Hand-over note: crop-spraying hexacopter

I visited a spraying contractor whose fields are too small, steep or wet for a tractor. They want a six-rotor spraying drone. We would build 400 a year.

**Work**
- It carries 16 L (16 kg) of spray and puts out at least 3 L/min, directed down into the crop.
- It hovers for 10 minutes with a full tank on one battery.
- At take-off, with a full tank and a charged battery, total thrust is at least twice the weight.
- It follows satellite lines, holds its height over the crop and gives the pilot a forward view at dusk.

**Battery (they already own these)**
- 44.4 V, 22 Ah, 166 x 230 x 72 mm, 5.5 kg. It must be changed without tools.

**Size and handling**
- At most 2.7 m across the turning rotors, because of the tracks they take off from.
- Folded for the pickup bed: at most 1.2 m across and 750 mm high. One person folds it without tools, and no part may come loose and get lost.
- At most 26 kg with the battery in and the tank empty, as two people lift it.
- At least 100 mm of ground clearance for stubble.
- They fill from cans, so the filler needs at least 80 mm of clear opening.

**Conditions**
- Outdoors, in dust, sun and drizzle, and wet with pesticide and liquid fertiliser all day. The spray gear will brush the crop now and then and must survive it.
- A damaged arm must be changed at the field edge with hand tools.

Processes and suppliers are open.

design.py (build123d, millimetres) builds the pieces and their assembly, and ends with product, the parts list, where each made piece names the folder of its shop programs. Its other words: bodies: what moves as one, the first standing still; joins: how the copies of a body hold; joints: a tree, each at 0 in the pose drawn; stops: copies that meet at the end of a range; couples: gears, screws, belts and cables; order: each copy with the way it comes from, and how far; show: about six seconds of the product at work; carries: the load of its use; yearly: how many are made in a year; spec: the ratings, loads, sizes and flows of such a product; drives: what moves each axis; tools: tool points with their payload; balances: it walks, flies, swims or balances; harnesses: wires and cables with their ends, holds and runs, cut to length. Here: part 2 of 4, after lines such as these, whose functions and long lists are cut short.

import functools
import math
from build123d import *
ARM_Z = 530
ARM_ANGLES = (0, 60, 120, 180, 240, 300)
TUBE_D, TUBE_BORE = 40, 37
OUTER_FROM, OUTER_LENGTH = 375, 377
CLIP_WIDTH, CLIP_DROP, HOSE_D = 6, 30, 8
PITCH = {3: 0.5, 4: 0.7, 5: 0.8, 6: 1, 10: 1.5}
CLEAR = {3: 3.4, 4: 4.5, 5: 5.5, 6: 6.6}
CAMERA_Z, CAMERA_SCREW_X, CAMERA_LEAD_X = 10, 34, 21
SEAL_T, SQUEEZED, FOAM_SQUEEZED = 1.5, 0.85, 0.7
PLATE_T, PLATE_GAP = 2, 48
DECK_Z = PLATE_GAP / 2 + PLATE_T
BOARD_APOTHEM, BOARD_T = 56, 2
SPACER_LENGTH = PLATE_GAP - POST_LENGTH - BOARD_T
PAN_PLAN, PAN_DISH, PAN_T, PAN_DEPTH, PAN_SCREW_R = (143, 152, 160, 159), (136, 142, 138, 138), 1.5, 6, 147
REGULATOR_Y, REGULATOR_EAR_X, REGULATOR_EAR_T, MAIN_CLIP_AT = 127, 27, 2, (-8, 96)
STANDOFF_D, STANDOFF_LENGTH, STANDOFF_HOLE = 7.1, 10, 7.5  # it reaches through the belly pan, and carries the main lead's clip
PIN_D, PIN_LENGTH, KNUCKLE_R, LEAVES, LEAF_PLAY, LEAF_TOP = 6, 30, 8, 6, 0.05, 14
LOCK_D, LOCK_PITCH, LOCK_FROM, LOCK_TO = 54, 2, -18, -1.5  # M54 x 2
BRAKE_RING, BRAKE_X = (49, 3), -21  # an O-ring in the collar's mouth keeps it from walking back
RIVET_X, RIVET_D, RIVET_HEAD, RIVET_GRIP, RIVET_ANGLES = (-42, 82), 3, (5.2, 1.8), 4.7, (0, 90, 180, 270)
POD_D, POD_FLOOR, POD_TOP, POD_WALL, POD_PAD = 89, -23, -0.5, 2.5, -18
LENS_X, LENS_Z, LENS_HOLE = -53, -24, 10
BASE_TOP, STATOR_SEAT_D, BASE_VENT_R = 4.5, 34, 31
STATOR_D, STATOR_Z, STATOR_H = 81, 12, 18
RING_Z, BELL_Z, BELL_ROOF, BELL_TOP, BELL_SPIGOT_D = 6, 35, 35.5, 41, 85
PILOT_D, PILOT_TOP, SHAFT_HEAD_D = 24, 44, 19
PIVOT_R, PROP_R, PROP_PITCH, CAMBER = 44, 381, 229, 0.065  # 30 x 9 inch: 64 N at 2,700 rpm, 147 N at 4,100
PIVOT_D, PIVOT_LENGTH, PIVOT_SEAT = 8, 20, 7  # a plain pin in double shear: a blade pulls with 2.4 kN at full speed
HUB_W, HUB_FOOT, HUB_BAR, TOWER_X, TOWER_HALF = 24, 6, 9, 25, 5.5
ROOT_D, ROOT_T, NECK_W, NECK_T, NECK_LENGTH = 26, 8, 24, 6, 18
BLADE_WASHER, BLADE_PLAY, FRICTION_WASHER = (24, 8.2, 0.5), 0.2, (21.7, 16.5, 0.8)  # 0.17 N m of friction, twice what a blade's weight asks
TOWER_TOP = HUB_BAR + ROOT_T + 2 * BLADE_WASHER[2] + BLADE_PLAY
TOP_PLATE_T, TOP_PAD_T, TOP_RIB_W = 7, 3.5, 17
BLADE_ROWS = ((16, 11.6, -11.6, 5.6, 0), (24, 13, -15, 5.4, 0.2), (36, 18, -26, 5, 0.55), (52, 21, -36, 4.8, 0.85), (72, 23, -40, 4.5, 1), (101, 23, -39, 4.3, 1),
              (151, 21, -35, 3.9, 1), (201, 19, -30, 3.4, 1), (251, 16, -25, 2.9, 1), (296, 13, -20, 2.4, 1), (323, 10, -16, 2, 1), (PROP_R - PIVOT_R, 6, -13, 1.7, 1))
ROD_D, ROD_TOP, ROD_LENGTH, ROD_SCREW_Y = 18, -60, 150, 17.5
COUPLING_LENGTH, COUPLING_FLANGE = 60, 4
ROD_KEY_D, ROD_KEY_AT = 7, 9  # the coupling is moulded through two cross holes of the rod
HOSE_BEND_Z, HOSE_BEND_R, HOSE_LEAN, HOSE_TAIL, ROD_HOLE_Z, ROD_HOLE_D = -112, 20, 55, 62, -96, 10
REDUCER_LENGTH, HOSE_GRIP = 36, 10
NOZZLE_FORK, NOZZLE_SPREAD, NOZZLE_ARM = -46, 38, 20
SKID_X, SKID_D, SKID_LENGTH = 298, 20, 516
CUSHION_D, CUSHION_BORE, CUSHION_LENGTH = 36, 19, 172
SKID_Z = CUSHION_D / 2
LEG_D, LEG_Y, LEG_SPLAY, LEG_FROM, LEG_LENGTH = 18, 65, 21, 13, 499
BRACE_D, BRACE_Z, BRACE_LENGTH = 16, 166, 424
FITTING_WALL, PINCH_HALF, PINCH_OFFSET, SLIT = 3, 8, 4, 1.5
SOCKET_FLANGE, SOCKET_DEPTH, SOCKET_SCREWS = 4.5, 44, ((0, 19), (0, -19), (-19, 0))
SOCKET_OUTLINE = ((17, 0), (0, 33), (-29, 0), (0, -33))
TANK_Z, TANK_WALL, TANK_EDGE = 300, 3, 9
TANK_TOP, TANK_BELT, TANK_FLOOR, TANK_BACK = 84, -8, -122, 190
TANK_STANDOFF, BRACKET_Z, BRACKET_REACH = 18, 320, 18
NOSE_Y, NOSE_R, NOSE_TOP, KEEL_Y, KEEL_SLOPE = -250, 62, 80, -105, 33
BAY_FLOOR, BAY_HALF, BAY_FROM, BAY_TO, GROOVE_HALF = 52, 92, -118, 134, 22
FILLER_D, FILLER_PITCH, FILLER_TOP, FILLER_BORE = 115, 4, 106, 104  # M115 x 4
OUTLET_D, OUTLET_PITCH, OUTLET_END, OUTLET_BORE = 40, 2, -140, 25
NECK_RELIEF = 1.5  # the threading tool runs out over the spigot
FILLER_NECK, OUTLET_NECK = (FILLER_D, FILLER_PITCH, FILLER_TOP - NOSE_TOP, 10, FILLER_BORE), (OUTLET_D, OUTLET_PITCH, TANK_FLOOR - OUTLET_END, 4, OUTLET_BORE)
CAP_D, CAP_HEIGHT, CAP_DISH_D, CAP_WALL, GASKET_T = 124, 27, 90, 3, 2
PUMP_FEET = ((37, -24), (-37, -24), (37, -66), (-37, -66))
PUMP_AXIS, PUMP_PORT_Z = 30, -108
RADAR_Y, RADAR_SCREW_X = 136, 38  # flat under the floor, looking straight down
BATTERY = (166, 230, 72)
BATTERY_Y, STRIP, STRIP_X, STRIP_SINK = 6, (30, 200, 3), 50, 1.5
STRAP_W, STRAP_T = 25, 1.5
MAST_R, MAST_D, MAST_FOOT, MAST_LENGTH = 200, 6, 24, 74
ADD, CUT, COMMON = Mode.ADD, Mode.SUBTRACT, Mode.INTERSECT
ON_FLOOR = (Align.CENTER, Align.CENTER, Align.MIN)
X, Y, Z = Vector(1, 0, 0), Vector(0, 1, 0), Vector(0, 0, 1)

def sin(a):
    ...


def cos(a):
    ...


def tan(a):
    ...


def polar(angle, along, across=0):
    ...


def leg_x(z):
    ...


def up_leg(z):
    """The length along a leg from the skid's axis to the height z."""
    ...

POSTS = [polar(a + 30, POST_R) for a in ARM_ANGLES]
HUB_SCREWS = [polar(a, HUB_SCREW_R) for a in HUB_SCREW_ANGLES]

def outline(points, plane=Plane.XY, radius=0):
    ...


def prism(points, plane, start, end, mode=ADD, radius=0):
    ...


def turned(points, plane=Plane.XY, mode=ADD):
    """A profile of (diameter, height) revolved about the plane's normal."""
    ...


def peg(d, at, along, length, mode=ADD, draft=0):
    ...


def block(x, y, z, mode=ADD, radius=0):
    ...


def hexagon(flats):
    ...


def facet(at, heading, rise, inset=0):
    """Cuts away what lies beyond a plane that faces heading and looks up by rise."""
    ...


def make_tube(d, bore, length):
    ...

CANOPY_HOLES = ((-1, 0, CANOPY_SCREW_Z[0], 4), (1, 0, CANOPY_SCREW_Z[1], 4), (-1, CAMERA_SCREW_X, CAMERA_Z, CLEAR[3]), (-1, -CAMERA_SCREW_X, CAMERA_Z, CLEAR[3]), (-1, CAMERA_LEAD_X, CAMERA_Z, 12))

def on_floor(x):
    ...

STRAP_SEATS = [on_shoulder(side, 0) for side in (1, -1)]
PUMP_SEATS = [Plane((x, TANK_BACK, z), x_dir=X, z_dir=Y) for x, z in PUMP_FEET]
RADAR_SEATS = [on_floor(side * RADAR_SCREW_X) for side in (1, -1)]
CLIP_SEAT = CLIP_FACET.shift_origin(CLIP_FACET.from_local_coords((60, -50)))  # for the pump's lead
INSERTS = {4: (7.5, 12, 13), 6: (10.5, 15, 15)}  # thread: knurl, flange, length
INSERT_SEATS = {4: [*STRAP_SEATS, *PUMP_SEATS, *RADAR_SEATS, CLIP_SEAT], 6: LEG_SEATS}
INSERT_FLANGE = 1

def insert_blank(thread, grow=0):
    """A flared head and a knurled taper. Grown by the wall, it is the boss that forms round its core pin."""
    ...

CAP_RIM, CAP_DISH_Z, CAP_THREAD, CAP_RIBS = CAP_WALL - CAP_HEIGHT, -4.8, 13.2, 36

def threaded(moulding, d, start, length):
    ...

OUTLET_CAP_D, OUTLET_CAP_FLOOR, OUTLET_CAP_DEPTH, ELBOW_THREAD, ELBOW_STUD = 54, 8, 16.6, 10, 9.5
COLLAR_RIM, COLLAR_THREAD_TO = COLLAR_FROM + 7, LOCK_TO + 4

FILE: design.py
def make_stator():
    """8118, 36 slots, with its winding heads."""
    with BuildPart() as stator:
        with BuildSketch(Plane.XY.offset(STATOR_Z)):
            Circle(STATOR_D / 2)
            with PolarLocations(STATOR_D / 2, 36):
                Rectangle(4, 1.6, mode=CUT)
            with PolarLocations(23.5, 10):
                Circle(4, mode=CUT)
            Circle(STATOR_SEAT_D / 2, mode=CUT)
        extrude(amount=STATOR_H)
        turned([(56, STATOR_Z - 3), (76, STATOR_Z - 3), (76, STATOR_Z + STATOR_H + 3), (56, STATOR_Z + STATOR_H + 3)])
    return stator.part


def make_magnet_ring():
    """Steel back iron with 42 magnets."""
    with BuildPart() as ring:
        turned([(BELL_SPIGOT_D, RING_Z), (POD_D - 1, RING_Z), (POD_D, RING_Z + 0.5), (POD_D, BELL_Z - 0.4), (POD_D - 0.8, BELL_Z), (BELL_SPIGOT_D, BELL_Z),
                (BELL_SPIGOT_D, STATOR_Z + STATOR_H), (STATOR_D + 0.8, STATOR_Z + STATOR_H), (STATOR_D + 0.8, STATOR_Z), (BELL_SPIGOT_D, STATOR_Z)])
    return ring.part


# Propeller

HUB_POCKET, ROOT_FLAT, KNOCK_OUT_D = 5, ROOT_D / 2 - 0.6, 4.2
PIVOTS, TOWERS = [(side * PIVOT_R, 0) for side in (1, -1)], [(side * TOWER_X, 0) for side in (1, -1)]
PIVOT_PRESS, PIVOT_SLIP, PIVOT_SOCKET = PIVOT_D - 0.02, PIVOT_D + 0.05, 4.5
SPRING_RECESS, HEAD_RECESS, SCREW_LAND_D = (FRICTION_WASHER[0] + 0.3, FRICTION_WASHER[2] - BLADE_PLAY), (10, 3), 12  # diameter, depth


def hub_sketch():
    with BuildSketch() as sketch:
        SlotCenterToCenter(2 * PIVOT_R, HUB_W)
        Rectangle(27, 40)
        fillet(sketch.vertices().filter_by_position(Axis.X, -14, 14), 3.5)
    return sketch.sketch


def make_propeller_hub():
    """The top plate is screwed down on two towers, which also end the blades' swing."""
    with BuildPart() as hub:
        extrude(hub_sketch(), HUB_BAR)
        with Locations(*TOWERS):
            Box(2 * TOWER_HALF, HUB_W, TOWER_TOP, align=ON_FLOOR)
            Hole(5 / 2)
        Cylinder(PILOT_D / 2, HUB_POCKET, align=ON_FLOOR, mode=CUT)
        for x, y in HUB_SCREWS:
            peg(SCREW_LAND_D, (x, y, HUB_FOOT), Z, HUB_BAR, CUT)
            peg(CLEAR[3], (x, y, 0), Z, HUB_FOOT, CUT)
        for x, y in PIVOTS:
            peg(PIVOT_PRESS, (x, y, HUB_BAR), -Z, PIVOT_SEAT, CUT)
            peg(KNOCK_OUT_D, (x, y, 0), Z, HUB_BAR, CUT)
    return hub.part


def top_rib_sketch():
    with BuildSketch() as sketch:
        SlotCenterToCenter(2 * PIVOT_R, TOP_RIB_W)
    return sketch.sketch


def top_plate_sketch():
    with BuildSketch() as sketch:
        add(top_rib_sketch())
        with Locations(*PIVOTS):
            Circle(HUB_W / 2)
        fillet([v for v in sketch.vertices() if abs(v.Y) > 1], 7)
    return sketch.sketch


def make_blade_plate():
    with BuildPart() as top:
        extrude(top_plate_sketch(), TOP_PAD_T)
        extrude(top_rib_sketch(), TOP_PLATE_T)
        for x, y in PIVOTS:
            peg(PIVOT_SLIP, (x, y, 0), Z, PIVOT_SOCKET, CUT)
            peg(SPRING_RECESS[0], (x, y, 0), Z, SPRING_RECESS[1], CUT)
        with Locations(*[(x, y, TOP_PLATE_T) for x, y in TOWERS]):
            CounterBoreHole(CLEAR[5] / 2, HEAD_RECESS[0] / 2, HEAD_RECESS[1])
    return top.part


def blade_lines(row):
    """The upper and lower lines of an aerofoil, from the leading edge on +Y to the trailing edge."""
    station, lead, trail, thick, share = row
    angle, chord = share * math.degrees(math.atan(PROP_PITCH / (2 * math.pi * (station + PIVOT_R)))), lead - trail
    lines = [], []
    for u, full in ((0, 0), (0.08, 0.6), (0.2, 0.92), (0.35, 1), (0.55, 0.82), (0.78, 0.45), (1, 0)):
        half = (thick - share * (thick - 1) * (1 - full)) / 2
        for line, side in zip(lines, (1, -1)):
            line.append(Vector(station, *polar(angle, lead - u * chord, share * 4 * CAMBER * chord * (u * (1 - u) - 0.2) + side * half)))
    return lines


def chord_spline(points):
    return Edge.make_spline(points, parameters=[0, 0.1, 0.22, 0.36, 0.56, 0.78, 1])


def blade_section(row):
    upper, lower = blade_lines(row)
    return Wire([chord_spline(upper), Edge.make_line(upper[-1], lower[-1]), chord_spline(lower), Edge.make_line(lower[0], upper[0])])


@functools.cache
def make_blade_ccw():
    with BuildPart() as blade:
        Cylinder(ROOT_D / 2, ROOT_T)
        block((0, NECK_LENGTH), (-NECK_W / 2, NECK_W / 2), (-NECK_T / 2, NECK_T / 2))
        for side in (1, -1):  # cored between boss and rim
            turned([(d, side * t / 2) for d, t in ((12, ROOT_T), (13.4, NECK_T), (21, NECK_T), (22.4, ROOT_T))], mode=CUT)
        add(Solid.make_loft([blade_section(row) for row in BLADE_ROWS]))
        Hole(PIVOT_D / 2 + 0.1)
        facet((-ROOT_FLAT, 0, 0), 180, 0)
    return blade.part


def make_blade_cw():
    other_hand = make_blade_ccw()
    with BuildPart() as blade:
        add(other_hand.mirror(Plane.XZ))
    return blade.part


# Tube fittings. All are parted on Y = 0, and their screws run along Y.

def sleeve(bore, plane, start, end):
    peg(bore + 2 * FITTING_WALL, plane.origin + plane.z_dir * start, plane.z_dir, end - start)


def pinch_at(bore, plane, station):
    return plane.from_local_coords((bore / 2 + PINCH_OFFSET, 0, station))


def pinch_ears(at, half=PINCH_HALF):
    for side in (1, -1):
        peg(10, at, Y * side, half, draft=2)


def nut_and_screw_holes(at, half=PINCH_HALF):
    peg(CLEAR[3], at - Y * half, Y, 2 * half, CUT)
    prism(hexagon(5.6), Plane(at - Y * half, x_dir=X, z_dir=Y), -10, 2.4, CUT)
    peg(6.2, at + Y * half, Y, 10, CUT, draft=-2)


def slit_bore(bore, plane, start, end, slit_from):
    peg(bore, plane.origin + plane.z_dir * start, plane.z_dir, end - start, CUT)
    prism([(0, -SLIT / 2), (bore / 2 + 12, -SLIT / 2), (bore / 2 + 12, SLIT / 2), (0, SLIT / 2)], plane, slit_from, end, CUT)


LEG_IN_SOCKET = Plane((0, 0, 0), x_dir=(cos(LEG_SPLAY), 0, sin(LEG_SPLAY)), z_dir=(sin(LEG_SPLAY), 0, -cos(LEG_SPLAY)))
SOCKET_FLOOR = up_leg(ARM_Z - DECK_Z) - LEG_FROM - LEG_LENGTH
SOCKET_PINCH = pinch_at(LEG_D, LEG_IN_SOCKET, SOCKET_DEPTH - 6)
LEG_BOLT_AT, BOLT_HALF = 20, 15  # from the leg's top end: tank and battery hang on these bolts in flight
SOCKET_BOLT = LEG_IN_SOCKET.z_dir * (SOCKET_FLOOR + LEG_BOLT_AT)


def make_leg():
    with BuildPart() as leg:
        turned([(LEG_D - 3, 0), (LEG_D, 0), (LEG_D, LEG_LENGTH), (LEG_D - 3, LEG_LENGTH)])
        peg(CLEAR[3], (0, -LEG_D, LEG_LENGTH - LEG_BOLT_AT), Y, 2 * LEG_D, CUT)
    return leg.part


def leg_socket_moulding():
    """Drawn under the plate at z = 0, then stood with the leg's axis on Z."""
    with BuildPart() as socket:
        prism([(-40, 0), (40, 0), (40, 40 * tan(0.6) - SOCKET_FLANGE), (0, -SOCKET_FLANGE), (-40, 40 * tan(0.6) - SOCKET_FLANGE)], Plane.YZ, -40, 40)
        prism(SOCKET_OUTLINE, Plane.XY, -10, 1, COMMON, 6)
        sleeve(LEG_D, LEG_IN_SOCKET, -8, SOCKET_DEPTH)
        split(bisect_by=Plane.XY, keep=Keep.BOTTOM)
        pinch_ears(SOCKET_PINCH)
        pinch_ears(SOCKET_BOLT, BOLT_HALF)
        slit_bore(LEG_D, LEG_IN_SOCKET, SOCKET_FLOOR, SOCKET_DEPTH, SOCKET_DEPTH - 22)
        nut_and_screw_holes(SOCKET_PINCH)
        nut_and_screw_holes(SOCKET_BOLT, BOLT_HALF)
        peg(LEG_D - 2, LEG_IN_SOCKET.z_dir * -5, LEG_IN_SOCKET.z_dir, SOCKET_FLOOR + 6, CUT, draft=2)
    with BuildPart() as upright:
        add(LEG_IN_SOCKET.to_local_coords(socket.part))
    return upright.part


SOCKET_HOLES = [(LEG_IN_SOCKET.to_local_coords(Vector(x, y, 0)), LEG_IN_SOCKET.to_local_coords(-Z)) for x, y in SOCKET_SCREWS]


def make_leg_socket():
    moulding = leg_socket_moulding()
    with BuildPart() as socket:
        add(moulding)
        for at, along in SOCKET_HOLES:
            peg(CLEAR[3], at - along, along, SOCKET_FLANGE + 2, CUT)
    return socket.part


BRANCH = Plane((0, 0, 0), x_dir=Z, z_dir=-X)
TEE_HALF, TEE_BRANCH = 19, 42
TEE_PINCH, TEE_BOLT = pinch_at(LEG_D, BRANCH, TEE_BRANCH - 6), Vector(0, 0, 0)


def make_skid_tee():
    with BuildPart() as tee:
        sleeve(SKID_D, Plane.XY, -TEE_HALF, TEE_HALF)
        sleeve(LEG_D, BRANCH, 0, TEE_BRANCH)
        pinch_ears(TEE_PINCH)
        pinch_ears(TEE_BOLT, BOLT_HALF)
        slit_bore(LEG_D, BRANCH, LEG_FROM, TEE_BRANCH, TEE_BRANCH - 22)
        Cylinder(SKID_D / 2 + 0.05, 2 * TEE_HALF, mode=CUT)
        nut_and_screw_holes(TEE_PINCH)
        nut_and_screw_holes(TEE_BOLT, BOLT_HALF)
    return tee.part


LEG_PINCH = pinch_at(LEG_D, Plane.XY, 0)
BRACE_CLAMP_Z = BRACE_Z + LEG_PINCH.X * sin(LEG_SPLAY)
BRACE_PIVOT_X = leg_x(BRACE_CLAMP_Z) - LEG_PINCH.X * cos(LEG_SPLAY)
BRACE_FLOOR, BRACE_MOUTH, FORK_HALF = BRACE_PIVOT_X - BRACE_LENGTH / 2, 38, BRACE_D / 2 + FITTING_WALL
BRACE_PINCH, FORK_GAP = pinch_at(BRACE_D, Plane.XY, BRACE_MOUTH - 6), PINCH_HALF + 0.08


def make_brace_end():
    """A socket along Z, with a fork that straddles the ears of a clamp on the leg."""
    with BuildPart() as end:
        sleeve(BRACE_D, Plane.XY, BRACE_FLOOR - 4, BRACE_MOUTH)
        for side in (1, -1):
            cheek = Plane((0, side * FORK_GAP, 0), x_dir=Z, z_dir=Y * side)
            prism([(-3.8, -3.2), (BRACE_FLOOR + 3, -6), (BRACE_FLOOR + 3, 6), (-3.8, 3.2)], cheek, 0, FORK_HALF - FORK_GAP - 0.1, radius=3)
        pinch_ears(BRACE_PINCH)
        slit_bore(BRACE_D, Plane.XY, BRACE_FLOOR, BRACE_MOUTH, BRACE_FLOOR + 3)
        nut_and_screw_holes(BRACE_PINCH)
        peg(CLEAR[3], Y * -FORK_HALF, Y, 2 * FORK_HALF, CUT)
    return end.part


BRACKET_HALF, BRACKET_HEAD = 13, 3


def make_tank_bracket():
    with BuildPart() as bracket:
        sleeve(LEG_D, Plane.XY, -BRACKET_HALF, BRACKET_HALF)
        pinch_ears(LEG_PINCH)
        for way, length, web in ((Y, BRACKET_HEAD, BRACKET_HEAD), (-Y, TANK_STANDOFF - INSERT_FLANGE, 7)):
            peg(14.5, (-BRACKET_REACH, 0, 0), way, length, draft=1.5)
            extrude(outline([(-BRACKET_REACH, -4.5), (-6, -4.5), (-6, 4.5), (-BRACKET_REACH, 4.5)], Plane((0, 0, 0), x_dir=X, z_dir=way)), web, taper=2)
        slit_bore(LEG_D, Plane.XY, -20, 20, -20)
        nut_and_screw_holes(LEG_PINCH)
        peg(CLEAR[6] - 0.2, (-BRACKET_REACH, BRACKET_HEAD, 0), -Y, 22, CUT, draft=-0.6)
    return bracket.part


MAST_CLAMP_HALF, MAST_SOCKET = 7, 38
MAST_PINCH = pinch_at(TUBE_D + 2, Plane.XY, 0)


def make_mast_clamp():
    flank = MAST_CLAMP_HALF - 30 * tan(1)
    with BuildPart() as clamp:
        sleeve(TUBE_D - 1, Plane.XY, -MAST_CLAMP_HALF, MAST_CLAMP_HALF)
        prism([(0, MAST_CLAMP_HALF), (-30, flank), (-30, -flank), (0, -MAST_CLAMP_HALF), (30, -flank), (30, flank)], Plane.YZ, -30, 30, COMMON)
        peg(12, Y * (TUBE_D / 2), Y, MAST_SOCKET - TUBE_D / 2, draft=1.5)
        pinch_ears(MAST_PINCH)
        slit_bore(TUBE_D, Plane.XY, -10, 10, -10)
        peg(MAST_D + 0.1, Y * MAST_FOOT, Y, 20, CUT, draft=-0.6)
        nut_and_screw_holes(MAST_PINCH)
    return clamp.part


TUBE_CLAMP_HALF = 11


def make_tube_clamp():
    """Joins rod and nozzle; on a leg it carries the end of a brace."""
    with BuildPart() as clamp:
        sleeve(ROD_D, Plane.XY, -TUBE_CLAMP_HALF, TUBE_CLAMP_HALF)
        pinch_ears(LEG_PINCH)
        slit_bore(ROD_D, Plane.XY, -20, 20, -20)
        nut_and_screw_holes(LEG_PINCH)
    return clamp.part


ROD_SPACER_D, ROD_SPACER_LENGTH = 4.5, SQUEEZED * COUPLING_FLANGE + 0.8


def make_rod_coupling():
    """Hangs from z = 0, and lets the rod give when it meets the crop. It lines the rod's end inside and out."""
    rod, top = make_spray_rod(), ROD_TOP - POD_FLOOR
    with BuildPart() as coupling:
        prism([(15, 0), (0, 31), (-15, 0), (0, -31)], Plane.XY, -COUPLING_FLANGE, 0, radius=5)
        peg(25, (0, 0, -1), -Z, COUPLING_LENGTH - 1, draft=1)
        with Locations((0, 0, top)):
            add(rod, mode=CUT)
        peg(ROD_D, (0, 0, top - 2 * ROD_KEY_AT), -Z, 40, CUT)
        turned([(0, 0), (14, 0), (12.8, top + 4), (10.4, top + 2), (9.8, top - 2 * ROD_KEY_AT + 3), (0, top - 2 * ROD_KEY_AT + 3)], mode=CUT)
        with GridLocations(0, 2 * ROD_SCREW_Y, 1, 2):
            Hole(ROD_SPACER_D / 2)
    return coupling.part


def make_spray_rod():
    with BuildPart() as rod:
        turned([(ROD_D - 2, 0), (ROD_D, 0), (ROD_D, -ROD_LENGTH), (ROD_D - 2, -ROD_LENGTH)])
        peg(ROD_HOLE_D, (0, 0, ROD_HOLE_Z - ROD_TOP), -X, ROD_D, CUT)
        peg(ROD_KEY_D, (0, -ROD_D, -ROD_KEY_AT), Y, 2 * ROD_D, CUT)
    return rod.part


def make_skid():
    with BuildPart() as skid:
        Cylinder(SKID_D / 2, SKID_LENGTH)
        Hole(SKID_D / 2 - 1.5)
        for side in (1, -1):
            peg(CLEAR[3], (-SKID_D, 0, side * LEG_Y), X, 2 * SKID_D, CUT)
    return skid.part


def make_skid_cushion():
    return make_tube(CUSHION_D, CUSHION_BORE, CUSHION_LENGTH)


def make_cross_brace():
    return make_tube(BRACE_D, BRACE_D - 2, BRACE_LENGTH)


def make_mast():
    with BuildPart() as mast:
        Cylinder(MAST_D / 2, MAST_LENGTH, align=ON_FLOOR)
    return mast.part


# Bought parts

CAP_HEADS = {3: (5.5, 3, 2.5), 4: (7, 4, 3), 5: (8.5, 5, 4), 6: (10, 6, 5)}  # ISO 4762: head, height, key
BUTTON_HEADS = {3: (5.7, 1.65, 2), 4: (7.6, 2.2, 2.5), 5: (9.5, 2.75, 3), 6: (10.5, 3.3, 4)}  # ISO 7380


def make_screw(d, length, button=False):
    head, high, key = (BUTTON_HEADS if button else CAP_HEADS)[d]
    crown = [(head, 0.15 * high), (0.9 * head, 0.4 * high), (0.5 * head, high)] if button else [(head, 0.9 * high), (0.9 * head, high)]
    with BuildPart() as screw:
        turned([(0, -length), (0.77 * d, -length), (d, 0.12 * d - length), (d, 0), (head, 0), *crown, (0, high)])
        prism(hexagon(key), Plane.XY, 0.45 * high, high, CUT)
    return screw.part


def make_nut(d, flats, high, collar=0):
    with BuildPart() as nut:
        prism(hexagon(flats), Plane.XY.rotated((0, 0, 30)), 0, high)
        if collar:
            peg(0.94 * flats, (0, 0, high), Z, collar, draft=14)
        Hole(d / 2)
    return nut.part


def make_hinge_pin():
    with BuildPart() as pin:
        turned([(0, 3), (9.2, 3), (10, 2.6), (10, 0), (PIN_D, 0), (PIN_D, -PIN_LENGTH), (5, -PIN_LENGTH), (5, -PIN_LENGTH - 7), (0, -PIN_LENGTH - 7)])
        prism(hexagon(3), Plane.XY, 0.8, 3, CUT)
    return pin.part


def make_rivet():
    head, high = RIVET_HEAD
    dome = [(0, high), (0.55 * head, 0.75 * high), (head, 0), (RIVET_D, 0)]
    with BuildPart() as rivet:
        turned(dome + [(d, -RIVET_GRIP - z) for d, z in dome[::-1]])
    return rivet.part


def make_brake_ring():
    with BuildPart() as ring:
        Torus(sum(BRAKE_RING) / 2, BRAKE_RING[1] / 2)
    return ring.part


def make_blade_pin():
    with BuildPart() as pin:
        Cylinder(PIVOT_D / 2, PIVOT_LENGTH, align=ON_FLOOR)
        chamfer(pin.edges().filter_by(GeomType.CIRCLE), 0.8)
    return pin.part


MAIN_CLIP, LEAD_CLIP, CLIP_T = (12, 13, 13), (3.8, 8, 8), 1.5  # bore, width, from the screw to the loop


def make_p_clip(bore, width, reach):
    """Its foot lies on z = 0 round the screw, and its loop runs along Y."""
    loop = Vector(reach, -width / 2, bore / 2 + CLIP_T)
    with BuildPart() as clip:
        block((-width / 2, reach), (-width / 2, width / 2), (0, CLIP_T))
        peg(bore + 2 * CLIP_T, loop, Y, width)
        peg(bore, loop, Y, width, CUT)
        Hole(4.2 / 2)
    return clip.part


def make_tank_insert(thread):
    length = INSERTS[thread][2]
    return threaded(insert_blank(thread), thread, 1 - length, length)


def make_skid_plug():
    with BuildPart() as plug:
        turned([(0, 3), (SKID_D - 2, 3), (SKID_D, 2), (SKID_D, 0), (SKID_D - 2.92, 0), (SKID_D - 2.92, -11), (SKID_D - 4, -12), (SKID_D - 6, -12), (SKID_D - 6, 0), (0, 0)])
    return plug.part


def make_grommet(bore, groove, panel, lip):
    with BuildPart() as grommet:
        turned([(bore, -lip), (groove + 4, -lip), (groove + 4, 0), (groove, 0), (groove, panel), (groove + 4, panel), (groove + 4, panel + lip), (bore, panel + lip)])
    return grommet.part


def make_flanged_bush(bore, d, length, flange_d, flange):
    """Its flange stands on z = 0."""
    with BuildPart() as bush:
        turned([(bore, -length), (d, -length), (d, 0), (flange_d, 0), (flange_d, flange), (bore, flange)])
    return bush.part


LAMP_Z, LAMP_HEIGHT = LENS_Z - 6.5, 5.3


def make_status_lamp():
    with BuildPart() as lamp:
        turned([(0, 0), (5, 0), (5, LAMP_HEIGHT - 1), (5.8, LAMP_HEIGHT - 1), (5.8, LAMP_HEIGHT), (0, LAMP_HEIGHT)])
    return lamp.part


def make_vent():
    with BuildPart() as vent:
        turned([(1.5, 1.5), (6, 1.5), (7, 0), (4.3, 0), (4.3, -CAP_WALL), (5.4, -CAP_WALL), (4, -8), (2.5, -12), (1.5, -12)])
    return vent.part


def make_unit(size, sockets=(), radius=4):
    """A cased module on z = 0. A socket is (x, y, z, facing, width, height)."""
    with BuildPart() as unit:
        block((-size[0] / 2, size[0] / 2), (-size[1] / 2, size[1] / 2), (0, size[2]), radius=radius)
        chamfer(unit.edges().group_by(Axis.Z)[-1], min(1, size[2] / 4))
        for x, y, z, facing, width, high in sockets:
            with BuildSketch(Plane((x, y, z), x_dir=Z.cross(facing), z_dir=facing)):
                Rectangle(width, high)
            extrude(amount=-4, mode=CUT)
    return unit.part


def jst_socket(x, y, facing, pins, pitch=1.25):
    """JST GH, or PH at a pitch of 2."""
    return x, y, 7, facing, pitch * (pins + 1) + 0.35, 4.6


ESC, ESC_X = (54, 34, 9), 4
TAPE = (20, 24, 3)
CONTROLLER, POWER_MODULE, BUS_HUB, RADIO, REGULATOR = (48, 66, 16), (54, 36, 15), (32, 44, 12), (50, 36, 14), (47, 24, 34)
MODULE_Y, BUS_HUB_X = 112, -97
CAMERA = (98, 28, 20)
CONTROLLER_SOCKETS = {"motors": jst_socket(CONTROLLER[0] / 2, 0, X, 7), "bus": jst_socket(-CONTROLLER[0] / 2, 0, -X, 4), "radio": jst_socket(-12, CONTROLLER[1] / 2, Y, 5, 2),
                      "power": jst_socket(0, -CONTROLLER[1] / 2, -Y, 6, 2), "pump": jst_socket(15, CONTROLLER[1] / 2, Y, 3)}
POWER_SOCKETS = {"out": jst_socket(0, POWER_MODULE[1] / 2, Y, 6, 2)}
BUS_SOCKETS = {"in": jst_socket(BUS_HUB[0] / 2, 0, X, 4), "satellite": jst_socket(-6, -BUS_HUB[1] / 2, -Y, 4), "radar": jst_socket(6, BUS_HUB[1] / 2, Y, 4)}
RADIO_SOCKETS = {"link": jst_socket(-12, -RADIO[1] / 2, -Y, 5, 2), "camera": jst_socket(14, -RADIO[1] / 2, -Y, 4),
                 "aerial 1": (RADIO[0] / 2, 0, 6.5, X, 4.6, 4.6), "aerial 2": (-RADIO[0] / 2, 0, 6.5, -X, 4.6, 4.6)}


def make_pump_regulator():
    """Screwed flat on the lower plate, which takes its heat."""
    case = make_unit(REGULATOR, radius=2)
    with BuildPart() as regulator:
        with BuildSketch():
            SlotCenterToCenter(2 * REGULATOR_EAR_X, 7.5)
            with GridLocations(2 * REGULATOR_EAR_X, 0, 2, 1):
                Circle(CLEAR[3] / 2, mode=CUT)
        extrude(amount=REGULATOR_EAR_T)
        add(case)
    return regulator.part


def make_camera():
    """On its back face; a lens between two lamps, under a hood."""
    with BuildPart() as camera:
        with BuildSketch():
            SlotOverall(CAMERA[0], CAMERA[1])
        extrude(amount=CAMERA[2])
        fillet(camera.edges().group_by(Axis.Z)[-1], 2.5)
        prism([(-32, 10), (32, 10), (24, 21), (-24, 21)], Plane.XY, 0, CAMERA[2] - 3, radius=1.5)
        turned([(0, CAMERA[2]), (17, CAMERA[2]), (15, CAMERA[2] + 4), (10, CAMERA[2] + 4), (8, CAMERA[2] + 2), (0, CAMERA[2] + 3)])
        for side in (1, -1):
            peg(17, (side * CAMERA_SCREW_X, 0, CAMERA[2]), -Z, 4, CUT)
            peg(3, (side * CAMERA_SCREW_X, 0, 0), Z, 8, CUT)
        block((CAMERA_LEAD_X - 3.3, CAMERA_LEAD_X + 3.3), (-2.3, 2.3), (0, 4), CUT)
    return camera.part


def make_camera_gasket():
    with BuildPart() as gasket:
        with BuildSketch():
            SlotOverall(CAMERA[0], CAMERA[1])
            with GridLocations(2 * CAMERA_SCREW_X, 0, 2, 1):
                Circle(CLEAR[4] / 2, mode=CUT)
            with Locations((CAMERA_LEAD_X, 0)):
                Circle(CANOPY_HOLES[-1][3] / 2, mode=CUT)
        extrude(amount=GASKET_T)
    return gasket.part


def make_camera_lamp():
    with BuildPart() as lamp:
        turned([(0, -4), (17, -4), (17, 0), (12, 1.2), (0, 1.8)])
    return lamp.part


def make_satellite_aerial():
    with BuildPart() as puck:
        turned([(MAST_D + 0.1, -8), (12, -8), (14, -2), (62, -2), (68, 1), (68, 5), (63, 9), (48, 12), (24, 13.5), (0, 14), (0, 0), (MAST_D + 0.1, 0)])
    return puck.part


def make_whip_aerial():
    with BuildPart() as whip:
        turned([(0, 0), (MAST_D, 0), (MAST_D, 14), (7.5, 14), (7.5, 24), (6, 26), (5, 54), (3, 56), (0, 56)])
    return whip.part


RADAR_SOCKET = (-32, -18, 9)  # M8, four pins


def make_radar():
    with BuildPart() as radar:
        block((-32, 32), (-32, 32), (0, 18), radius=7)
        fillet(radar.edges().group_by(Axis.Z)[-1], 3)
        block((-RADAR_SCREW_X - 6, RADAR_SCREW_X + 6), (-7, 7), (0, 3), radius=5)
        with BuildSketch(), GridLocations(2 * RADAR_SCREW_X, 0, 2, 1):
            SlotCenterToCenter(2.5, CLEAR[4])
        extrude(amount=3, mode=CUT)
        peg(8, RADAR_SOCKET, X, 7, CUT)
    return radar.part


PUMP_PORT_X, PUMP_TOP, PUMP_FOOT_T, PUMP_SOCKET = 42, -12, 4, (33, PUMP_AXIS, -82)
PUMP_FOOT_HOLE, PUMP_WASHER = 5.8, (12, 4.3, 1)  # room for the 1.5 mm by which the tank's bosses stray


def make_pump():
    """In the tank's frame, moved to the face that it bears on."""
    axis = Plane((0, PUMP_AXIS, 0))
    with BuildPart() as pump:
        turned([(0, PUMP_TOP), (14, PUMP_TOP), (14, PUMP_TOP - 3), (38, PUMP_TOP - 3), (42, PUMP_TOP - 6), (42, -84), (48, -86), (48, -96), (0, -96)], axis)
        block((-23, 23), (PUMP_AXIS - 25, PUMP_AXIS + 25), (-122, -96), radius=9)
        block((-19, 19), (PUMP_AXIS - 21, PUMP_AXIS + 21), (-138, -122), radius=9)
        block((-24, 24), (0, PUMP_AXIS), (-74, -17), radius=2)
        for z in (PUMP_FEET[0][1], PUMP_FEET[2][1]):
            with BuildSketch(Plane((0, 0, z), x_dir=X, z_dir=Y)):
                SlotCenterToCenter(2 * PUMP_FEET[0][0], 18)
            extrude(amount=PUMP_FOOT_T)
        for x, z in PUMP_FEET:
            peg(PUMP_FOOT_HOLE, (x, 0, z), Y, PUMP_FOOT_T, CUT)
        for side in (1, -1):
            turned([(0, 20), (13, 20), (13, 27), (17, 27), (17, PUMP_PORT_X - 1), (15, PUMP_PORT_X), (0, PUMP_PORT_X)], Plane((0, PUMP_AXIS, PUMP_PORT_Z), z_dir=X * side))
            for y in (-14, 14):
                peg(6, (side * 12, PUMP_AXIS + y, -138), -Z, 2)
        block((15, PUMP_SOCKET[0]), (PUMP_AXIS - 8, PUMP_AXIS + 8), (PUMP_SOCKET[2] - 7.5, PUMP_SOCKET[2] + 7.5), radius=2)
        peg(6, (-PUMP_PORT_X, PUMP_AXIS, PUMP_PORT_Z), X, 2 * PUMP_PORT_X, CUT)
    return pump.part


PORT_D = 14


def push_in(ports):
    """The barrels of a push-in fitting, each (from, along, length), with its collet but not yet bored."""
    for at, along, length in ports:
        turned([(0, 0), (PORT_D - 1, 0), (PORT_D, 1), (PORT_D, length - 4), (10, length - 3), (10, length - 1.5), (13, length - 1.5), (13, length), (0, length)], Plane(at, z_dir=along))


def make_outlet_elbow():
    """Screwed into the outlet cap at z = 0; the strainer sits on its stem."""
    with BuildPart() as elbow:
        turned([(0, -21), (15.5, -21), (15.5, 0), (ELBOW_THREAD, 0), (ELBOW_THREAD, ELBOW_STUD), (HOSE_D, ELBOW_STUD), (HOSE_D, ELBOW_STUD + 8), (0, ELBOW_STUD + 8)])
        prism(hexagon(17), Plane.XY, -4.5, 0)
        push_in([((0, 2, -13), Y, 22)])
        peg(5, (0, 0, -16), Z, 44, CUT)
        peg(4.6, (0, 0, -13), Y, 25, CUT)
    return elbow.part


def make_strainer():
    """It stands in the sump, and comes out with the outlet cap."""
    with BuildPart() as cage:
        turned([(HOSE_D - 0.08, 0), (14, 0), (15, 1), (15, 59), (14, 60), (0, 60), (0, 58), (12, 58), (12, 8), (HOSE_D - 0.08, 8)])
        for z in (10, 26, 42):  # without the 0.15 mm mesh in these windows
            block((-8, 8), (-3.5, 3.5), (z, z + 14), CUT)
            block((-3.5, 3.5), (-8, 8), (z, z + 14), CUT)
    return cage.part


TEE_PORT, BRANCH_PORT, BRANCH_PITCH = 22, 24, 14.5


def make_hose_tee():
    with BuildPart() as tee:
        Box(28, 15, 15)
        push_in([(way * 7, way, TEE_PORT - 7) for way in (X, -X, Y)])
        peg(6, X * -TEE_PORT, X, 2 * TEE_PORT, CUT)
        peg(5.5, (0, 0, 0), Y, TEE_PORT, CUT)
    return tee.part


def make_hose_branch():
    with BuildPart() as branch:
        Box(15, 2 * BRANCH_PITCH + 15, 14)
        push_in([(Z * -6, -Z, BRANCH_PORT - 6), *[((0, k * BRANCH_PITCH, 6), Z, BRANCH_PORT - 6) for k in (-1, 0, 1)]])
        Box(7, 2 * BRANCH_PITCH + 7, 6, mode=CUT)
        peg(6, (0, 0, 0), -Z, BRANCH_PORT, CUT)
        for k in (-1, 0, 1):
            peg(6, (0, k * BRANCH_PITCH, 0), Z, BRANCH_PORT, CUT)
    return branch.part


def make_cable_tie(d, reach):
    """Round a tube of diameter d on Z, and a fitting 15 thick that lies against it out to X = reach."""
    with BuildPart() as tie:
        for grow, mode in ((1, ADD), (0, CUT)):
            with BuildSketch():
                Circle(d / 2 + grow)
                Rectangle(reach + grow, 15 + 2 * grow, align=(Align.MIN, Align.CENTER))
            extrude(amount=2.4, both=True, mode=mode)
    return tie.part


def make_reducer():
    with BuildPart() as reducer:
        push_in([(Z * (REDUCER_LENGTH / 2 - side), Z * side, REDUCER_LENGTH / 2 + 1) for side in (1, -1)])
        Hole(2)
        peg(6, (0, 0, 0), Z, HOSE_GRIP, CUT)
    return reducer.part


ROD_END = ROD_TOP - ROD_LENGTH
HOSE_WAY = Vector(-sin(HOSE_LEAN), 0, cos(HOSE_LEAN))
HOSE_KNEE = Vector(HOSE_BEND_R * (cos(HOSE_LEAN) - 1), 0, HOSE_BEND_Z + HOSE_BEND_R * sin(HOSE_LEAN))
REDUCER_AT = Plane(HOSE_KNEE + HOSE_WAY * (HOSE_TAIL - HOSE_GRIP), x_dir=Y, z_dir=HOSE_WAY)


def make_nozzle_hose():
    with BuildPart() as hose:
        with BuildLine() as path:
            Line((0, 0, ROD_END - HOSE_GRIP), (0, 0, HOSE_BEND_Z))
            TangentArc((0, 0, HOSE_BEND_Z), HOSE_KNEE, tangent=Z)
            Line(HOSE_KNEE, HOSE_KNEE + HOSE_WAY * HOSE_TAIL)
        with BuildSketch(Plane.XY.offset(ROD_END - HOSE_GRIP)):
            Circle(3.03)
            Circle(2, mode=CUT)
        sweep(path=path.line)
    return hose.part


def nozzle_way(side):
    return Vector(0, side * sin(NOZZLE_SPREAD), -cos(NOZZLE_SPREAD))

def make_nozzle_body():
    """Hangs from z = 0: neck, drip valve toward +X, and a fork of two outlets."""
    with BuildPart() as nozzle:
        turned([(0, 0), (ROD_D, 0), (ROD_D, -TUBE_CLAMP_HALF), (21, -TUBE_CLAMP_HALF), (21, -15), (17, -16), (17, NOZZLE_FORK - 4), (0, NOZZLE_FORK - 7)])
        turned([(0, 0), (15, 0), (15, 9), (28, 10), (30, 12), (30, 22), (27, 24), (18, 24), (17, 36), (0, 37)], Plane((0, 0, -28), z_dir=X))
        for side in (1, -1):
            peg(14, Z * NOZZLE_FORK + nozzle_way(side) * 2, nozzle_way(side), NOZZLE_ARM + 8)
        peg(6, (0, 0, 0), -Z, HOSE_GRIP, CUT)
        peg(4, (0, 0, 0), -Z, 2 - NOZZLE_FORK, CUT)
        for side in (1, -1):
            peg(3, Z * NOZZLE_FORK + nozzle_way(side), nozzle_way(side), NOZZLE_ARM + 10, CUT)
    return nozzle.part


def make_nozzle_cap():
    with BuildPart() as cap:
        turned([(0, 0), (23, 0), (24, 1), (24, 13), (19, 19), (11, 19), (10, 23), (0, 23)])
        prism([(-17, 2), (17, 2), (17, 11), (10, 17), (-10, 17), (-17, 11)], Plane.XZ, -1.5, 1.5)
        peg(14, (0, 0, 0), Z, 10, CUT)
        Hole(0.75)
    return cap.part


def make_battery():
    """Its shrink sleeve leaves a window at each end; a webbing band crosses these, and ends in a pull loop at the tail."""
    half, high = BATTERY[1] / 2, BATTERY[2]
    with BuildPart() as battery:
        Box(*BATTERY, align=ON_FLOOR)
        fillet(battery.edges(), 6)
        for end in (1, -1):
            with BuildSketch(Plane((0, end * half, high / 2), x_dir=X, z_dir=Y * end)):
                RectangleRounded(132, 52, 20)
                Rectangle(STRAP_W, high, mode=CUT)
            extrude(amount=-1, mode=CUT)
        for grow, mode in ((STRAP_T, ADD), (0, CUT)):
            prism([(half - grow, high - 12 + grow), (half + 20 + grow, high - 24 + grow), (half + 20 + grow, high - 34 - grow), (half - grow, high - 30 - grow)], Plane.YZ, -STRAP_W / 2, STRAP_W / 2, mode)
    return battery.part


BATTERY_Z = BAY_FLOOR + STRIP[2] - STRIP_SINK


def make_battery_strap():
    """In the tank's frame: over the battery, through the groove and down both shoulders to its eyelets."""
    seat = STRAP_SEATS[0]
    end, turn = (seat.from_local_coords((0, along, INSERT_FLANGE)) for along in (-11, 33))
    top, edge = BATTERY_Z + BATTERY[2], BATTERY[0] / 2
    inner = [Vector(edge - 3.3, top), Vector(turn.X, turn.Z), Vector(end.X, end.Z)]
    ways = [X, (inner[1] - inner[0]).normalized(), *[(inner[2] - inner[1]).normalized()] * 2]
    outer = [p + Z.cross(a + b) * (STRAP_T / (1 + a.dot(b))) for p, a, b in zip(inner, ways, ways[1:])]
    half = [(p.X, p.Y) for p in inner + outer[::-1]]
    with BuildPart() as strap:
        prism(half + [(-x, z) for x, z in half[::-1]], Plane.XZ, -STRAP_W / 2, STRAP_W / 2)
        for seat in STRAP_SEATS:
            peg(CLEAR[4], seat.origin, seat.z_dir, 5, CUT)
    return strap.part


def make_pad(size):
    with BuildPart() as pad:
        Box(*size, align=ON_FLOOR)
    return pad.part


PLUG, MAIN_LEAD_PITCH, MAIN_LEAD_D = (32, 32, 16), 15, 5.4


def make_distribution_board():
    with BuildPart() as board:
        prism(hexagon(2 * BOARD_APOTHEM), Plane.XY, 0, BOARD_T)
        with Locations(*POSTS):
            Hole(3.2 / 2)
        with GridLocations(MAIN_LEAD_PITCH, 0, 2, 1):
            Hole(MAIN_LEAD_D / 2)
    return board.part


# The list of pieces

def made(material, finish, **words):
    return {"material": material, "finish": finish, **words}


def bought(name, finish, grams, **words):
    return {"bought": name, "finish": finish, "grams": grams, **words}


def thread(male, d, start, end, pitch=None):
    return {"male": male, "d": d, "pitch": pitch or PITCH[d], "from": list(start), "to": list(end)}


BLACK, ANODISED, CARBON, RUBBER, GREEN, YELLOW, WHITE = "#17181c plastic", "#141417 anodised", "#2b2c31 plastic", "black rubber", "#10b07a plastic", "#eeea58 plastic", "#f4f2f0 plastic"
PAINTED = "#141417 paint"
NYLON, ALLOY, LAMINATE = "PA6-GF30", "aluminium 6061-T6", "phenolic laminate"
HARD_ALLOY = "aluminium 7075-T6"
CAP_SCREWS = ((3, 5), (3, 8), (3, 12), (3, 16), (3, 25), (3, 30), (4, 10), (5, 16), (6, 30))
BUTTON_SCREWS = ((3, 8), (4, 8), (4, 12), (5, 10))

PIECES = {
    "Canopy": made("ASA", "#2cb0f5 plastic"),
    "Belly pan": made("ASA", BLACK),
    "Canopy post": made(ALLOY, ANODISED),
    "Lower plate": made(HARD_ALLOY, "#2b2c31 anodised"),
    "Upper plate": made(HARD_ALLOY, "#2b2c31 anodised"),
    "Access plate": made(LAMINATE, CARBON),
    "Root saddle": made(ALLOY, ANODISED),
    "Root cap": made(ALLOY, ANODISED),
    "Post": made(ALLOY, ANODISED),
    "Distribution board": made("FR4", "black plastic"),
    "Arm boot": made("rubber EPDM", RUBBER),
    "Inner arm": made(ALLOY, "#2b2c31 anodised"),
    "Inner hinge": made(NYLON, BLACK, threads=[thread(True, LOCK_D, X * LOCK_FROM, X * LOCK_TO, LOCK_PITCH)]),
    "Outer hinge": made(NYLON, BLACK),
    "Lock collar": made(ALLOY, ANODISED, threads=[thread(False, LOCK_D, Z * LOCK_FROM, Z * COLLAR_THREAD_TO, LOCK_PITCH)]),
    "Hose clip": made("rubber EPDM", RUBBER),
    "Lead bung": made("rubber EPDM", RUBBER),
    "Motor pod": made("aluminium A380", PAINTED),
    "Pod cap": made("aluminium A380", PAINTED),
    "Lamp lens": made("PC", "#58e070 plastic"),
    "Motor base": made(ALLOY, ANODISED),
    "Motor bell": made(ALLOY, ANODISED),
    "Motor shaft": made("stainless steel 303", "stainless steel"),
    "Shaft spacer": made("stainless steel 303", "stainless steel"),
    "Bearing sleeve": made("stainless steel 303", "stainless steel"),
    "Propeller hub": made(ALLOY, ANODISED),
    "Blade plate": made(HARD_ALLOY, ANODISED),
    "Blade CCW": made(NYLON, "#23242e plastic"),
    "Blade CW": made(NYLON, "#23242e plastic"),
    "Rod coupling": made("silicone", RUBBER),
    "Spray rod": made(ALLOY, "#2b2c31 anodised"),
    "Tube clamp": made(NYLON, BLACK),
    "Leg socket": made(NYLON, BLACK),
    "Tank bracket": made(NYLON, BLACK),
    "Brace end": made(NYLON, BLACK),
    "Skid tee": made(NYLON, BLACK),
    "Skid": made(ALLOY, ANODISED),
    "Skid cushion": made("foam", "#302f30 plastic"),
    "Cross brace": made(ALLOY, ANODISED),
    "Tank": made("HDPE", WHITE),
    **{name: made("HDPE", WHITE, threads=[thread(True, d, Z * NECK_RELIEF, Z * (height - lead_in), pitch)]) for name, (d, pitch, height, lead_in, _) in (("Filler neck", FILLER_NECK), ("Outlet neck", OUTLET_NECK))},
    "Filler cap": made("PP", YELLOW, threads=[thread(False, FILLER_D, Z * CAP_RIM, Z * (CAP_RIM + CAP_THREAD), FILLER_PITCH)]),
    "Outlet cap": made("PP", BLACK, threads=[thread(False, OUTLET_D, Z * 0, Z * OUTLET_CAP_DEPTH, OUTLET_PITCH)]),
    "Filler gasket": made("foam", RUBBER),  # closed-cell EPDM
    "Camera gasket": made("foam", RUBBER),  # closed-cell EPDM
    "Outlet gasket": made("silicone", "white rubber"),
    "Mast clamp": made(NYLON, BLACK),
    "Mast": made(ALLOY, ANODISED),
    "Outer arm": bought(f"roll-wrapped carbon fibre tube 40 x 37, {OUTER_LENGTH} long, cross-drilled", CARBON, 94, material="carbon fibre"),
    "Leg": bought(f"roll-wrapped carbon fibre tube 18 x 15, {LEG_LENGTH} long, cross-drilled", CARBON, 60, material="carbon fibre"),
    "Stator": bought("frameless outrunner motor 8118, 100 rpm/V, 44.4 V, 3000 W peak, 36N42P, sensorless", "copper", 330),
    "Magnet ring": bought("frameless outrunner motor 8118, 100 rpm/V, 44.4 V, 3000 W peak, 36N42P, sensorless", "blackened steel", 160),
    "Bearing outer ring": {"bought": "BEARING 6902"},
    "Bearing inner ring": {"bought": "BEARING 6902"},
    "Shaft washer": bought("stainless washer 5.3 x 19 x 2", "stainless steel", 4, material="stainless steel 304"),
    "Motor controller": bought("potted FOC speed controller 80 A, 12S, with an output for a status LED", BLACK, 45),
    "Preload spring": bought("wave spring washer for a 28 mm bearing, 27.5 x 22 x 0.4, 67 N at 2 mm", "stainless steel", 0.7, material="stainless spring steel 301", flexible=True),
    "Hinge pin": bought("stainless low-head shoulder screw 6 x 30, M5", "stainless steel", 10, threads=[thread(True, 5, Z * -PIN_LENGTH, Z * (-PIN_LENGTH - 7))]),
    "Disc spring": bought("stainless disc spring 15 x 6.2 x 0.7, DIN 2093", "stainless steel", 0.8, material="stainless spring steel 301"),  # drawn flat at its fitted height
    "Pin shim": bought("stainless shim washer 6.2 x 15 x 0.5", "stainless steel", 0.6, material="stainless steel 304"),
    "Pin washer": {"bought": "ISO7089 M5", "finish": "stainless steel"},
    "Brake ring": {"bought": "ORING 49x3", "finish": RUBBER, "material": "silicone"},
    "Rivet": {"bought": f"RIVET {RIVET_D}x{RIVET_GRIP}", "finish": "stainless steel"},  # a sealed blind rivet, drawn solid
    "Blade pin": {"bought": f"ISO2338 {PIVOT_D}x{PIVOT_LENGTH}", "finish": "stainless steel"},
    "Blade washer": bought("nylon washer 8.2 x 24 x 0.5", BLACK, 0.2, material="PA6"),
    "Blade shim": bought("stainless shim washer 8.2 x 24 x 0.5", "stainless steel", 1.6, material="stainless steel 304"),
    "Wave washer": bought("wave spring washer for a 22 mm bearing, 21.7 x 16.5 x 0.25, 1.6 free, 38 N at 0.8 mm", "stainless steel", 0.3, material="stainless spring steel 301", flexible=True),
    "Rod spacer": bought("stainless top-hat spacer 4.5 x 3.2 x 3.4", "stainless steel", 0.6, material="stainless steel 304"),
    "Lead bush": bought("nylon cable bush for a 16 mm hole", BLACK, 0.3, material="PA6"),
    "Status lamp": bought("green LED 5 mm, flat top, 20 mA, with leads", "#58e070 plastic", 0.3),
    "Press nut": {"bought": "CLINCH M3", "finish": "stainless steel"},
    "Standoff": {"bought": f"STANDOFF M4x{STANDOFF_LENGTH}", "finish": "stainless steel"},
    "Main clip": bought("rubber-lined P-clip 12 mm, 13 wide", RUBBER, 5),
    "Lead clip": bought("nylon P-clip 4 mm", BLACK, 0.5, material="PA6"),
    "Notch grommet": bought("rubber grommet 9 x 14 for a 3.5 mm panel", RUBBER, 0.8, material="rubber EPDM"),
    "Board spacer": bought(f"aluminium spacer 6 x 3.2 x {SPACER_LENGTH}", "aluminium", 1),
    "Grommet": bought("rubber grommet 24 x 30 for a 2 mm panel", RUBBER, 3, material="rubber EPDM"),
    "Sealing washer": bought("rubber washer 3 x 10 x 1.5", RUBBER, 0.1, material="rubber EPDM"),
    "Elbow seal": bought("rubber washer 10 x 15 x 1.5", RUBBER, 0.2, material="rubber EPDM"),
    "Skid plug": bought("ribbed plug for 20 x 1.5 tube", BLACK, 2, material="LDPE"),
    **{f"Tank insert M{d}": bought(f"blind heat-set insert M{d}, knurled, stainless", "stainless steel", 2 * d - 5, material="stainless steel 316", threads=[thread(False, d, Z * INSERT_FLANGE, Z * (1 - size[2]))]) for d, size in INSERTS.items()},
    "Vent": bought("duckbill vent valve 4 mm", RUBBER, 0.3, material="silicone"),
    "Outlet elbow": bought("push-in elbow M10 to 8 mm with an 8 mm stem", BLACK, 11, material="acetal (POM)", threads=[thread(True, ELBOW_THREAD, Z * 0, Z * OUTLET_CAP_FLOOR)]),
    "Strainer": bought("suction strainer 15 x 60, 100 mesh stainless, for an 8 mm stem", GREEN, 4, material="PP"),
    "Pump": bought("diaphragm pump 12 V 45 W, 5 L/min, 3.5 bar, suppressed", BLACK, 480),
    "Pump washer": bought("stainless wide washer 4.3 x 12 x 1, ISO 7093", "stainless steel", 0.8, material="stainless steel 304"),
    "Hose tee": bought("push-in tee 8 mm", "#2a3570 plastic", 14, material="acetal (POM)"),
    "Hose branch": bought("push-in triple branch 8 mm", "#2a3570 plastic", 22, material="acetal (POM)"),
    "Brace tie": bought("cable tie 4.8 x 160", BLACK, 1, material="PA6", flexible=True),
    "Leg tie": bought("cable tie 4.8 x 200", BLACK, 1, material="PA6", flexible=True),
    "Reducer": bought("push-in reducer 8 to 6 mm", "#1c2440 plastic", 7, material="acetal (POM)"),
    "Nozzle hose": bought("PU hose 6 x 4", "clear", 4, material="TPU", tube=6),
    "Nozzle body": bought("twin flat-fan nozzle 110-01 with tip strainers, drip valve and 6 mm push-in inlet", BLACK, 36, material="acetal (POM)"),
    "Nozzle cap": bought("twin flat-fan nozzle 110-01 with tip strainers, drip valve and 6 mm push-in inlet", GREEN, 7, material="acetal (POM)"),
    "Battery": bought("lithium polymer battery 12S 44.4 V 22 Ah with protection board and thermistor", "#1459c8 plastic", 5500),
    "Battery strip": bought("self-adhesive hook-and-loop strip 30 x 200", BLACK, 6, material="fabric"),
    "Battery strap": bought("hook-and-loop cinch strap 25 mm with eyelets", BLACK, 20, material="fabric"),
    "Battery plug": bought("anti-spark connector pair, 10 mm contacts, 180 A, 400 A for 10 s", BLACK, 32),
    "Main socket": bought("anti-spark connector pair, 10 mm contacts, 180 A, 400 A for 10 s", "#e0a630 plastic", 32),
    "Foam tape": bought("double-sided damping tape 20 x 24 x 3", "grey rubber", 0.5, material="foam"),
    "Flight controller": bought("crop sprayer flight controller with IMU and barometer, 5 V 3 W", "#30343c paint", 90),
    "Power module": bought("flight controller power module, 12S to 5 V 5 A, with voltage sensing", ANODISED, 45),
    "Bus hub": bought("CAN bus hub, 3 ports", BLACK, 20),
    "Radio": bought("2.4 GHz control and video receiver, 5 V 2 W", BLACK, 35),
    "Pump regulator": bought("pump regulator 15-60 V to 12 V 6 A with empty-tank output", ANODISED, 72),
    "Camera": bought("FPV camera with two LED lamps, 5 V 4 W", BLACK, 60, threads=[thread(False, 3, (s * CAMERA_SCREW_X, 0, 0), (s * CAMERA_SCREW_X, 0, 8)) for s in (1, -1)]),
    "Camera lamp": bought("FPV camera with two LED lamps, 5 V 4 W", "#fff8e8 plastic", 2),
    "Satellite aerial": bought("GNSS receiver with compass, CAN, 5 V", "#23242e plastic", 45),
    "Whip aerial": bought("2.4 GHz whip aerial with coax lead", BLACK, 6),
    "Radar": bought("24 GHz height radar with an M8 socket, CAN, 5 V 2 W", BLACK, 85),
    **{f"Cap screw M{d}x{n}, thread lock": {"bought": f"ISO4762 M{d}x{n}", "finish": "stainless steel"} for d, n in CAP_SCREWS},
    **{f"Button screw M{d}x{n}, thread lock": {"bought": f"ISO7380 M{d}x{n}", "finish": "stainless steel"} for d, n in BUTTON_SCREWS},
    "Cover screw": {"bought": "ISO7380 M3x8", "finish": "stainless steel"},  # with a nylon patch, since liquid thread lock cracks ASA
    "Pan screw": {"bought": "ISO7380 M3x10", "finish": "stainless steel"},  # with a nylon patch
    "Rim screw": {"bought": "ISO7380 M3x6", "finish": "stainless steel"},  # with a nylon patch
    "Clip screw": {"bought": "ISO7380 M4x10", "finish": "stainless steel"},  # with a nylon patch
    "Nut M3": {"bought": "ISO4032 M3", "finish": "stainless steel"},
    "Lock nut M3": {"bought": "ISO10511 M3", "finish": "stainless steel"},
    "Nut M5, thread lock": {"bought": "ISO4032 M5", "finish": "stainless steel"},
}
for piece_name, words in PIECES.items():
    if "bought" not in words:
        words["folder"] = piece_name.lower().replace(" ", "_")


# Where each copy goes, in the order of assembly

PLACES, BODIES, JOINS = {name: [] for name in PIECES}, {"frame": []}, []
HERE, FLIP = Location(), Rot(180, 0, 0)
HUB, TANK = Pos(0, 0, ARM_Z), Pos(0, 0, TANK_Z)
ARMS = [HUB * Rot(0, 0, angle) for angle in ARM_ANGLES]
SIDES = [HERE, Rot(0, 0, 180)]
LEG_UP, LEG_OUT = Vector(-sin(LEG_SPLAY), 0, cos(LEG_SPLAY)), Vector(cos(LEG_SPLAY), 0, sin(LEG_SPLAY))


def point(frame, *at):
    return [round(v, 4) for v in (frame * Pos(Vector(*at))).position]


def heading(frame, way):
    return [round(v, 6) for v in (frame * Pos(Vector(way))).position - frame.position]


def spot(at, z_dir, x_dir=None):
    return Plane(at, x_dir=x_dir, z_dir=z_dir).location


def along_arm(x):
    return spot((x, 0, 0), X, Y)


def on_leg(y, z):
    return Vector(leg_x(z), y, z)


def cap_screw(d, length):
    return f"Cap screw M{d}x{length}, thread lock"


def button_screw(d, length):
    return f"Button screw M{d}x{length}, thread lock"


class Bench:
    """A sub-assembly: a frame that its copies are placed in, the body they move with, and its steps."""

    def __init__(self, name, frame=HERE, body="frame"):
        self.name, self.frame, self.body, self.steps = name, frame, body, []

    def place(self, piece, where, body=None):
        PLACES[piece].append(self.frame * where)
        copy = f"{piece}-{len(PLACES[piece])}"
        BODIES.setdefault(body or self.body, []).append(copy)
        return copy

    def fit(self, piece, *spots, way=Z, travel=40, body=None, join=(), **words):
        """One step. way is where the copies come from, in the piece's own frame."""
        copies = [self.place(piece, where, body) for where in spots]
        self.steps.append({"put": copies, **(words or {"from": heading(self.frame * spots[0], way), "travel": travel})})
        JOINS.extend([copy, other, join[0]] for copy in copies for other in join[1:])
        return copies[0] if len(copies) == 1 else copies

    def take(self, other, way, travel):
        self.steps += [{"group": other.name, "steps": other.steps}, {"put": ["@" + other.name], "from": heading(other.frame, way), "travel": travel}]

    def pinch(self, fitting, at, half=PINCH_HALF):
        self.fit("Nut M3", fitting * spot(at - Y * half, Y, Z), way=-Z, travel=6)
        self.fit(cap_screw(3, 2 * half), fitting * spot(at + Y * half, Y), travel=2 * half + 1)


def build_gear(name, frame):
    bench, legs = Bench(name, frame), []
    skid = bench.fit("Skid", spot(on_leg(0, SKID_Z), Y, LEG_OUT))
    for end in (-1, 1):
        y, out = end * LEG_Y, Y * end
        at = spot(on_leg(y, SKID_Z), out, -LEG_UP)
        tee = bench.fit("Skid tee", at, travel=220)
        bench.pinch(at, TEE_BOLT, BOLT_HALF)
        bench.fit("Skid cushion", spot(on_leg(end * (SKID_LENGTH / 2 - CUSHION_LENGTH), SKID_Z), out), travel=180, join=("press", skid))
        bench.fit("Skid plug", spot(on_leg(end * SKID_LENGTH / 2, SKID_Z), out), join=("press", skid))  # by its ribs
        leg = bench.fit("Leg", spot(on_leg(y, SKID_Z) + LEG_UP * LEG_FROM, LEG_UP, LEG_OUT), join=("clamp", tee))
        bench.pinch(at, TEE_PINCH)
        bench.fit("Tube clamp", spot(on_leg(y, BRACE_CLAMP_Z), LEG_UP, -LEG_OUT), travel=380, join=("clamp", leg))
        at = spot(on_leg(y, BRACKET_Z), LEG_UP * end, -out)
        bench.fit("Tank bracket", at, way=Z * end, travel=210, join=("clamp", leg))
        bench.pinch(at, LEG_PINCH)
        at = Pos(on_leg(y, ARM_Z - DECK_Z))
        bench.fit("Leg socket", at * LEG_IN_SOCKET.location, way=-Z, join=("clamp", leg))
        bench.pinch(at, SOCKET_BOLT, BOLT_HALF)
        bench.pinch(at, SOCKET_PINCH)
        legs.append(leg)
    return bench, legs


def build_brace(name, frame):
    bench = Bench(name, frame)
    brace = bench.fit("Cross brace", spot((BRACE_LENGTH / 2, 0, 0), -X))
    for side in (1, -1):
        at = spot((side * BRACE_PIVOT_X, 0, 0), X * -side, Z)
        bench.fit("Brace end", at, way=-Z, join=("clamp", brace))
        bench.pinch(at, BRACE_PINCH)
    return bench


OUTLET_CAP_Z = OUTLET_END - SQUEEZED * GASKET_T
ELBOW = Pos(0, 0, OUTLET_CAP_Z - OUTLET_CAP_FLOOR - SQUEEZED * SEAL_T)
PUMP = Pos(0, TANK_BACK + INSERT_FLANGE, 0)
RADAR = on_floor(0).offset(INSERT_FLANGE).location
TANK_CLIP = CLIP_SEAT.offset(INSERT_FLANGE).location * Rot(0, 0, 70)
BELLY_CLIP = Pos(*MAIN_CLIP_AT, -PLATE_GAP / 2 - STANDOFF_LENGTH) * Rot(0, 0, 195) * FLIP
PAN_CLIPS = [Rot(0, 0, a) * Pos(PAN_SCREW_R, 0, -DECK_Z - PAN_T) * FLIP for a in ARM_ANGLES[1:3]]


def build_tank():
    bench = Bench("tank", TANK)
    tank = bench.fit("Tank", HERE)
    for d, seats in INSERT_SEATS.items():
        for seat in seats:
            bench.fit(f"Tank insert M{d}", seat.location, join=("press", tank))
    bench.fit("Filler neck", Pos(0, NOSE_Y, NOSE_TOP), join=("weld", tank))
    bench.fit("Outlet neck", Pos(0, 0, TANK_FLOOR) * FLIP, join=("weld", tank))
    bench.fit("Battery strip", *[Pos(side * STRIP_X, BATTERY_Y, BAY_FLOOR - STRIP_SINK) for side in (1, -1)])  # in recesses, since adhesive holds poorly on polyethylene
    outlet = Bench("outlet", TANK)
    outlet.fit("Outlet cap", Pos(0, 0, OUTLET_CAP_Z))
    outlet.fit("Outlet gasket", Pos(0, 0, OUTLET_CAP_Z))
    outlet.fit("Elbow seal", ELBOW, way=-Z)
    elbow = outlet.fit("Outlet elbow", ELBOW, way=-Z)
    outlet.fit("Strainer", ELBOW * Pos(0, 0, ELBOW_STUD), join=("press", elbow))
    bench.take(outlet, -Z, 70)
    bench.fit("Pump", PUMP, way=Y)
    bench.fit("Pump washer", *[seat.offset(INSERT_FLANGE + PUMP_FOOT_T).location for seat in PUMP_SEATS])
    bench.fit(button_screw(4, 12), *[seat.offset(INSERT_FLANGE + PUMP_FOOT_T + PUMP_WASHER[2]).location for seat in PUMP_SEATS])
    bench.fit("Radar", RADAR)
    bench.fit(button_screw(4, 12), *[seat.offset(INSERT_FLANGE + 3).location for seat in RADAR_SEATS])
    bench.fit("Lead clip", TANK_CLIP)
    bench.fit(button_screw(4, 8), TANK_CLIP * Pos(0, 0, CLIP_T))
    return bench
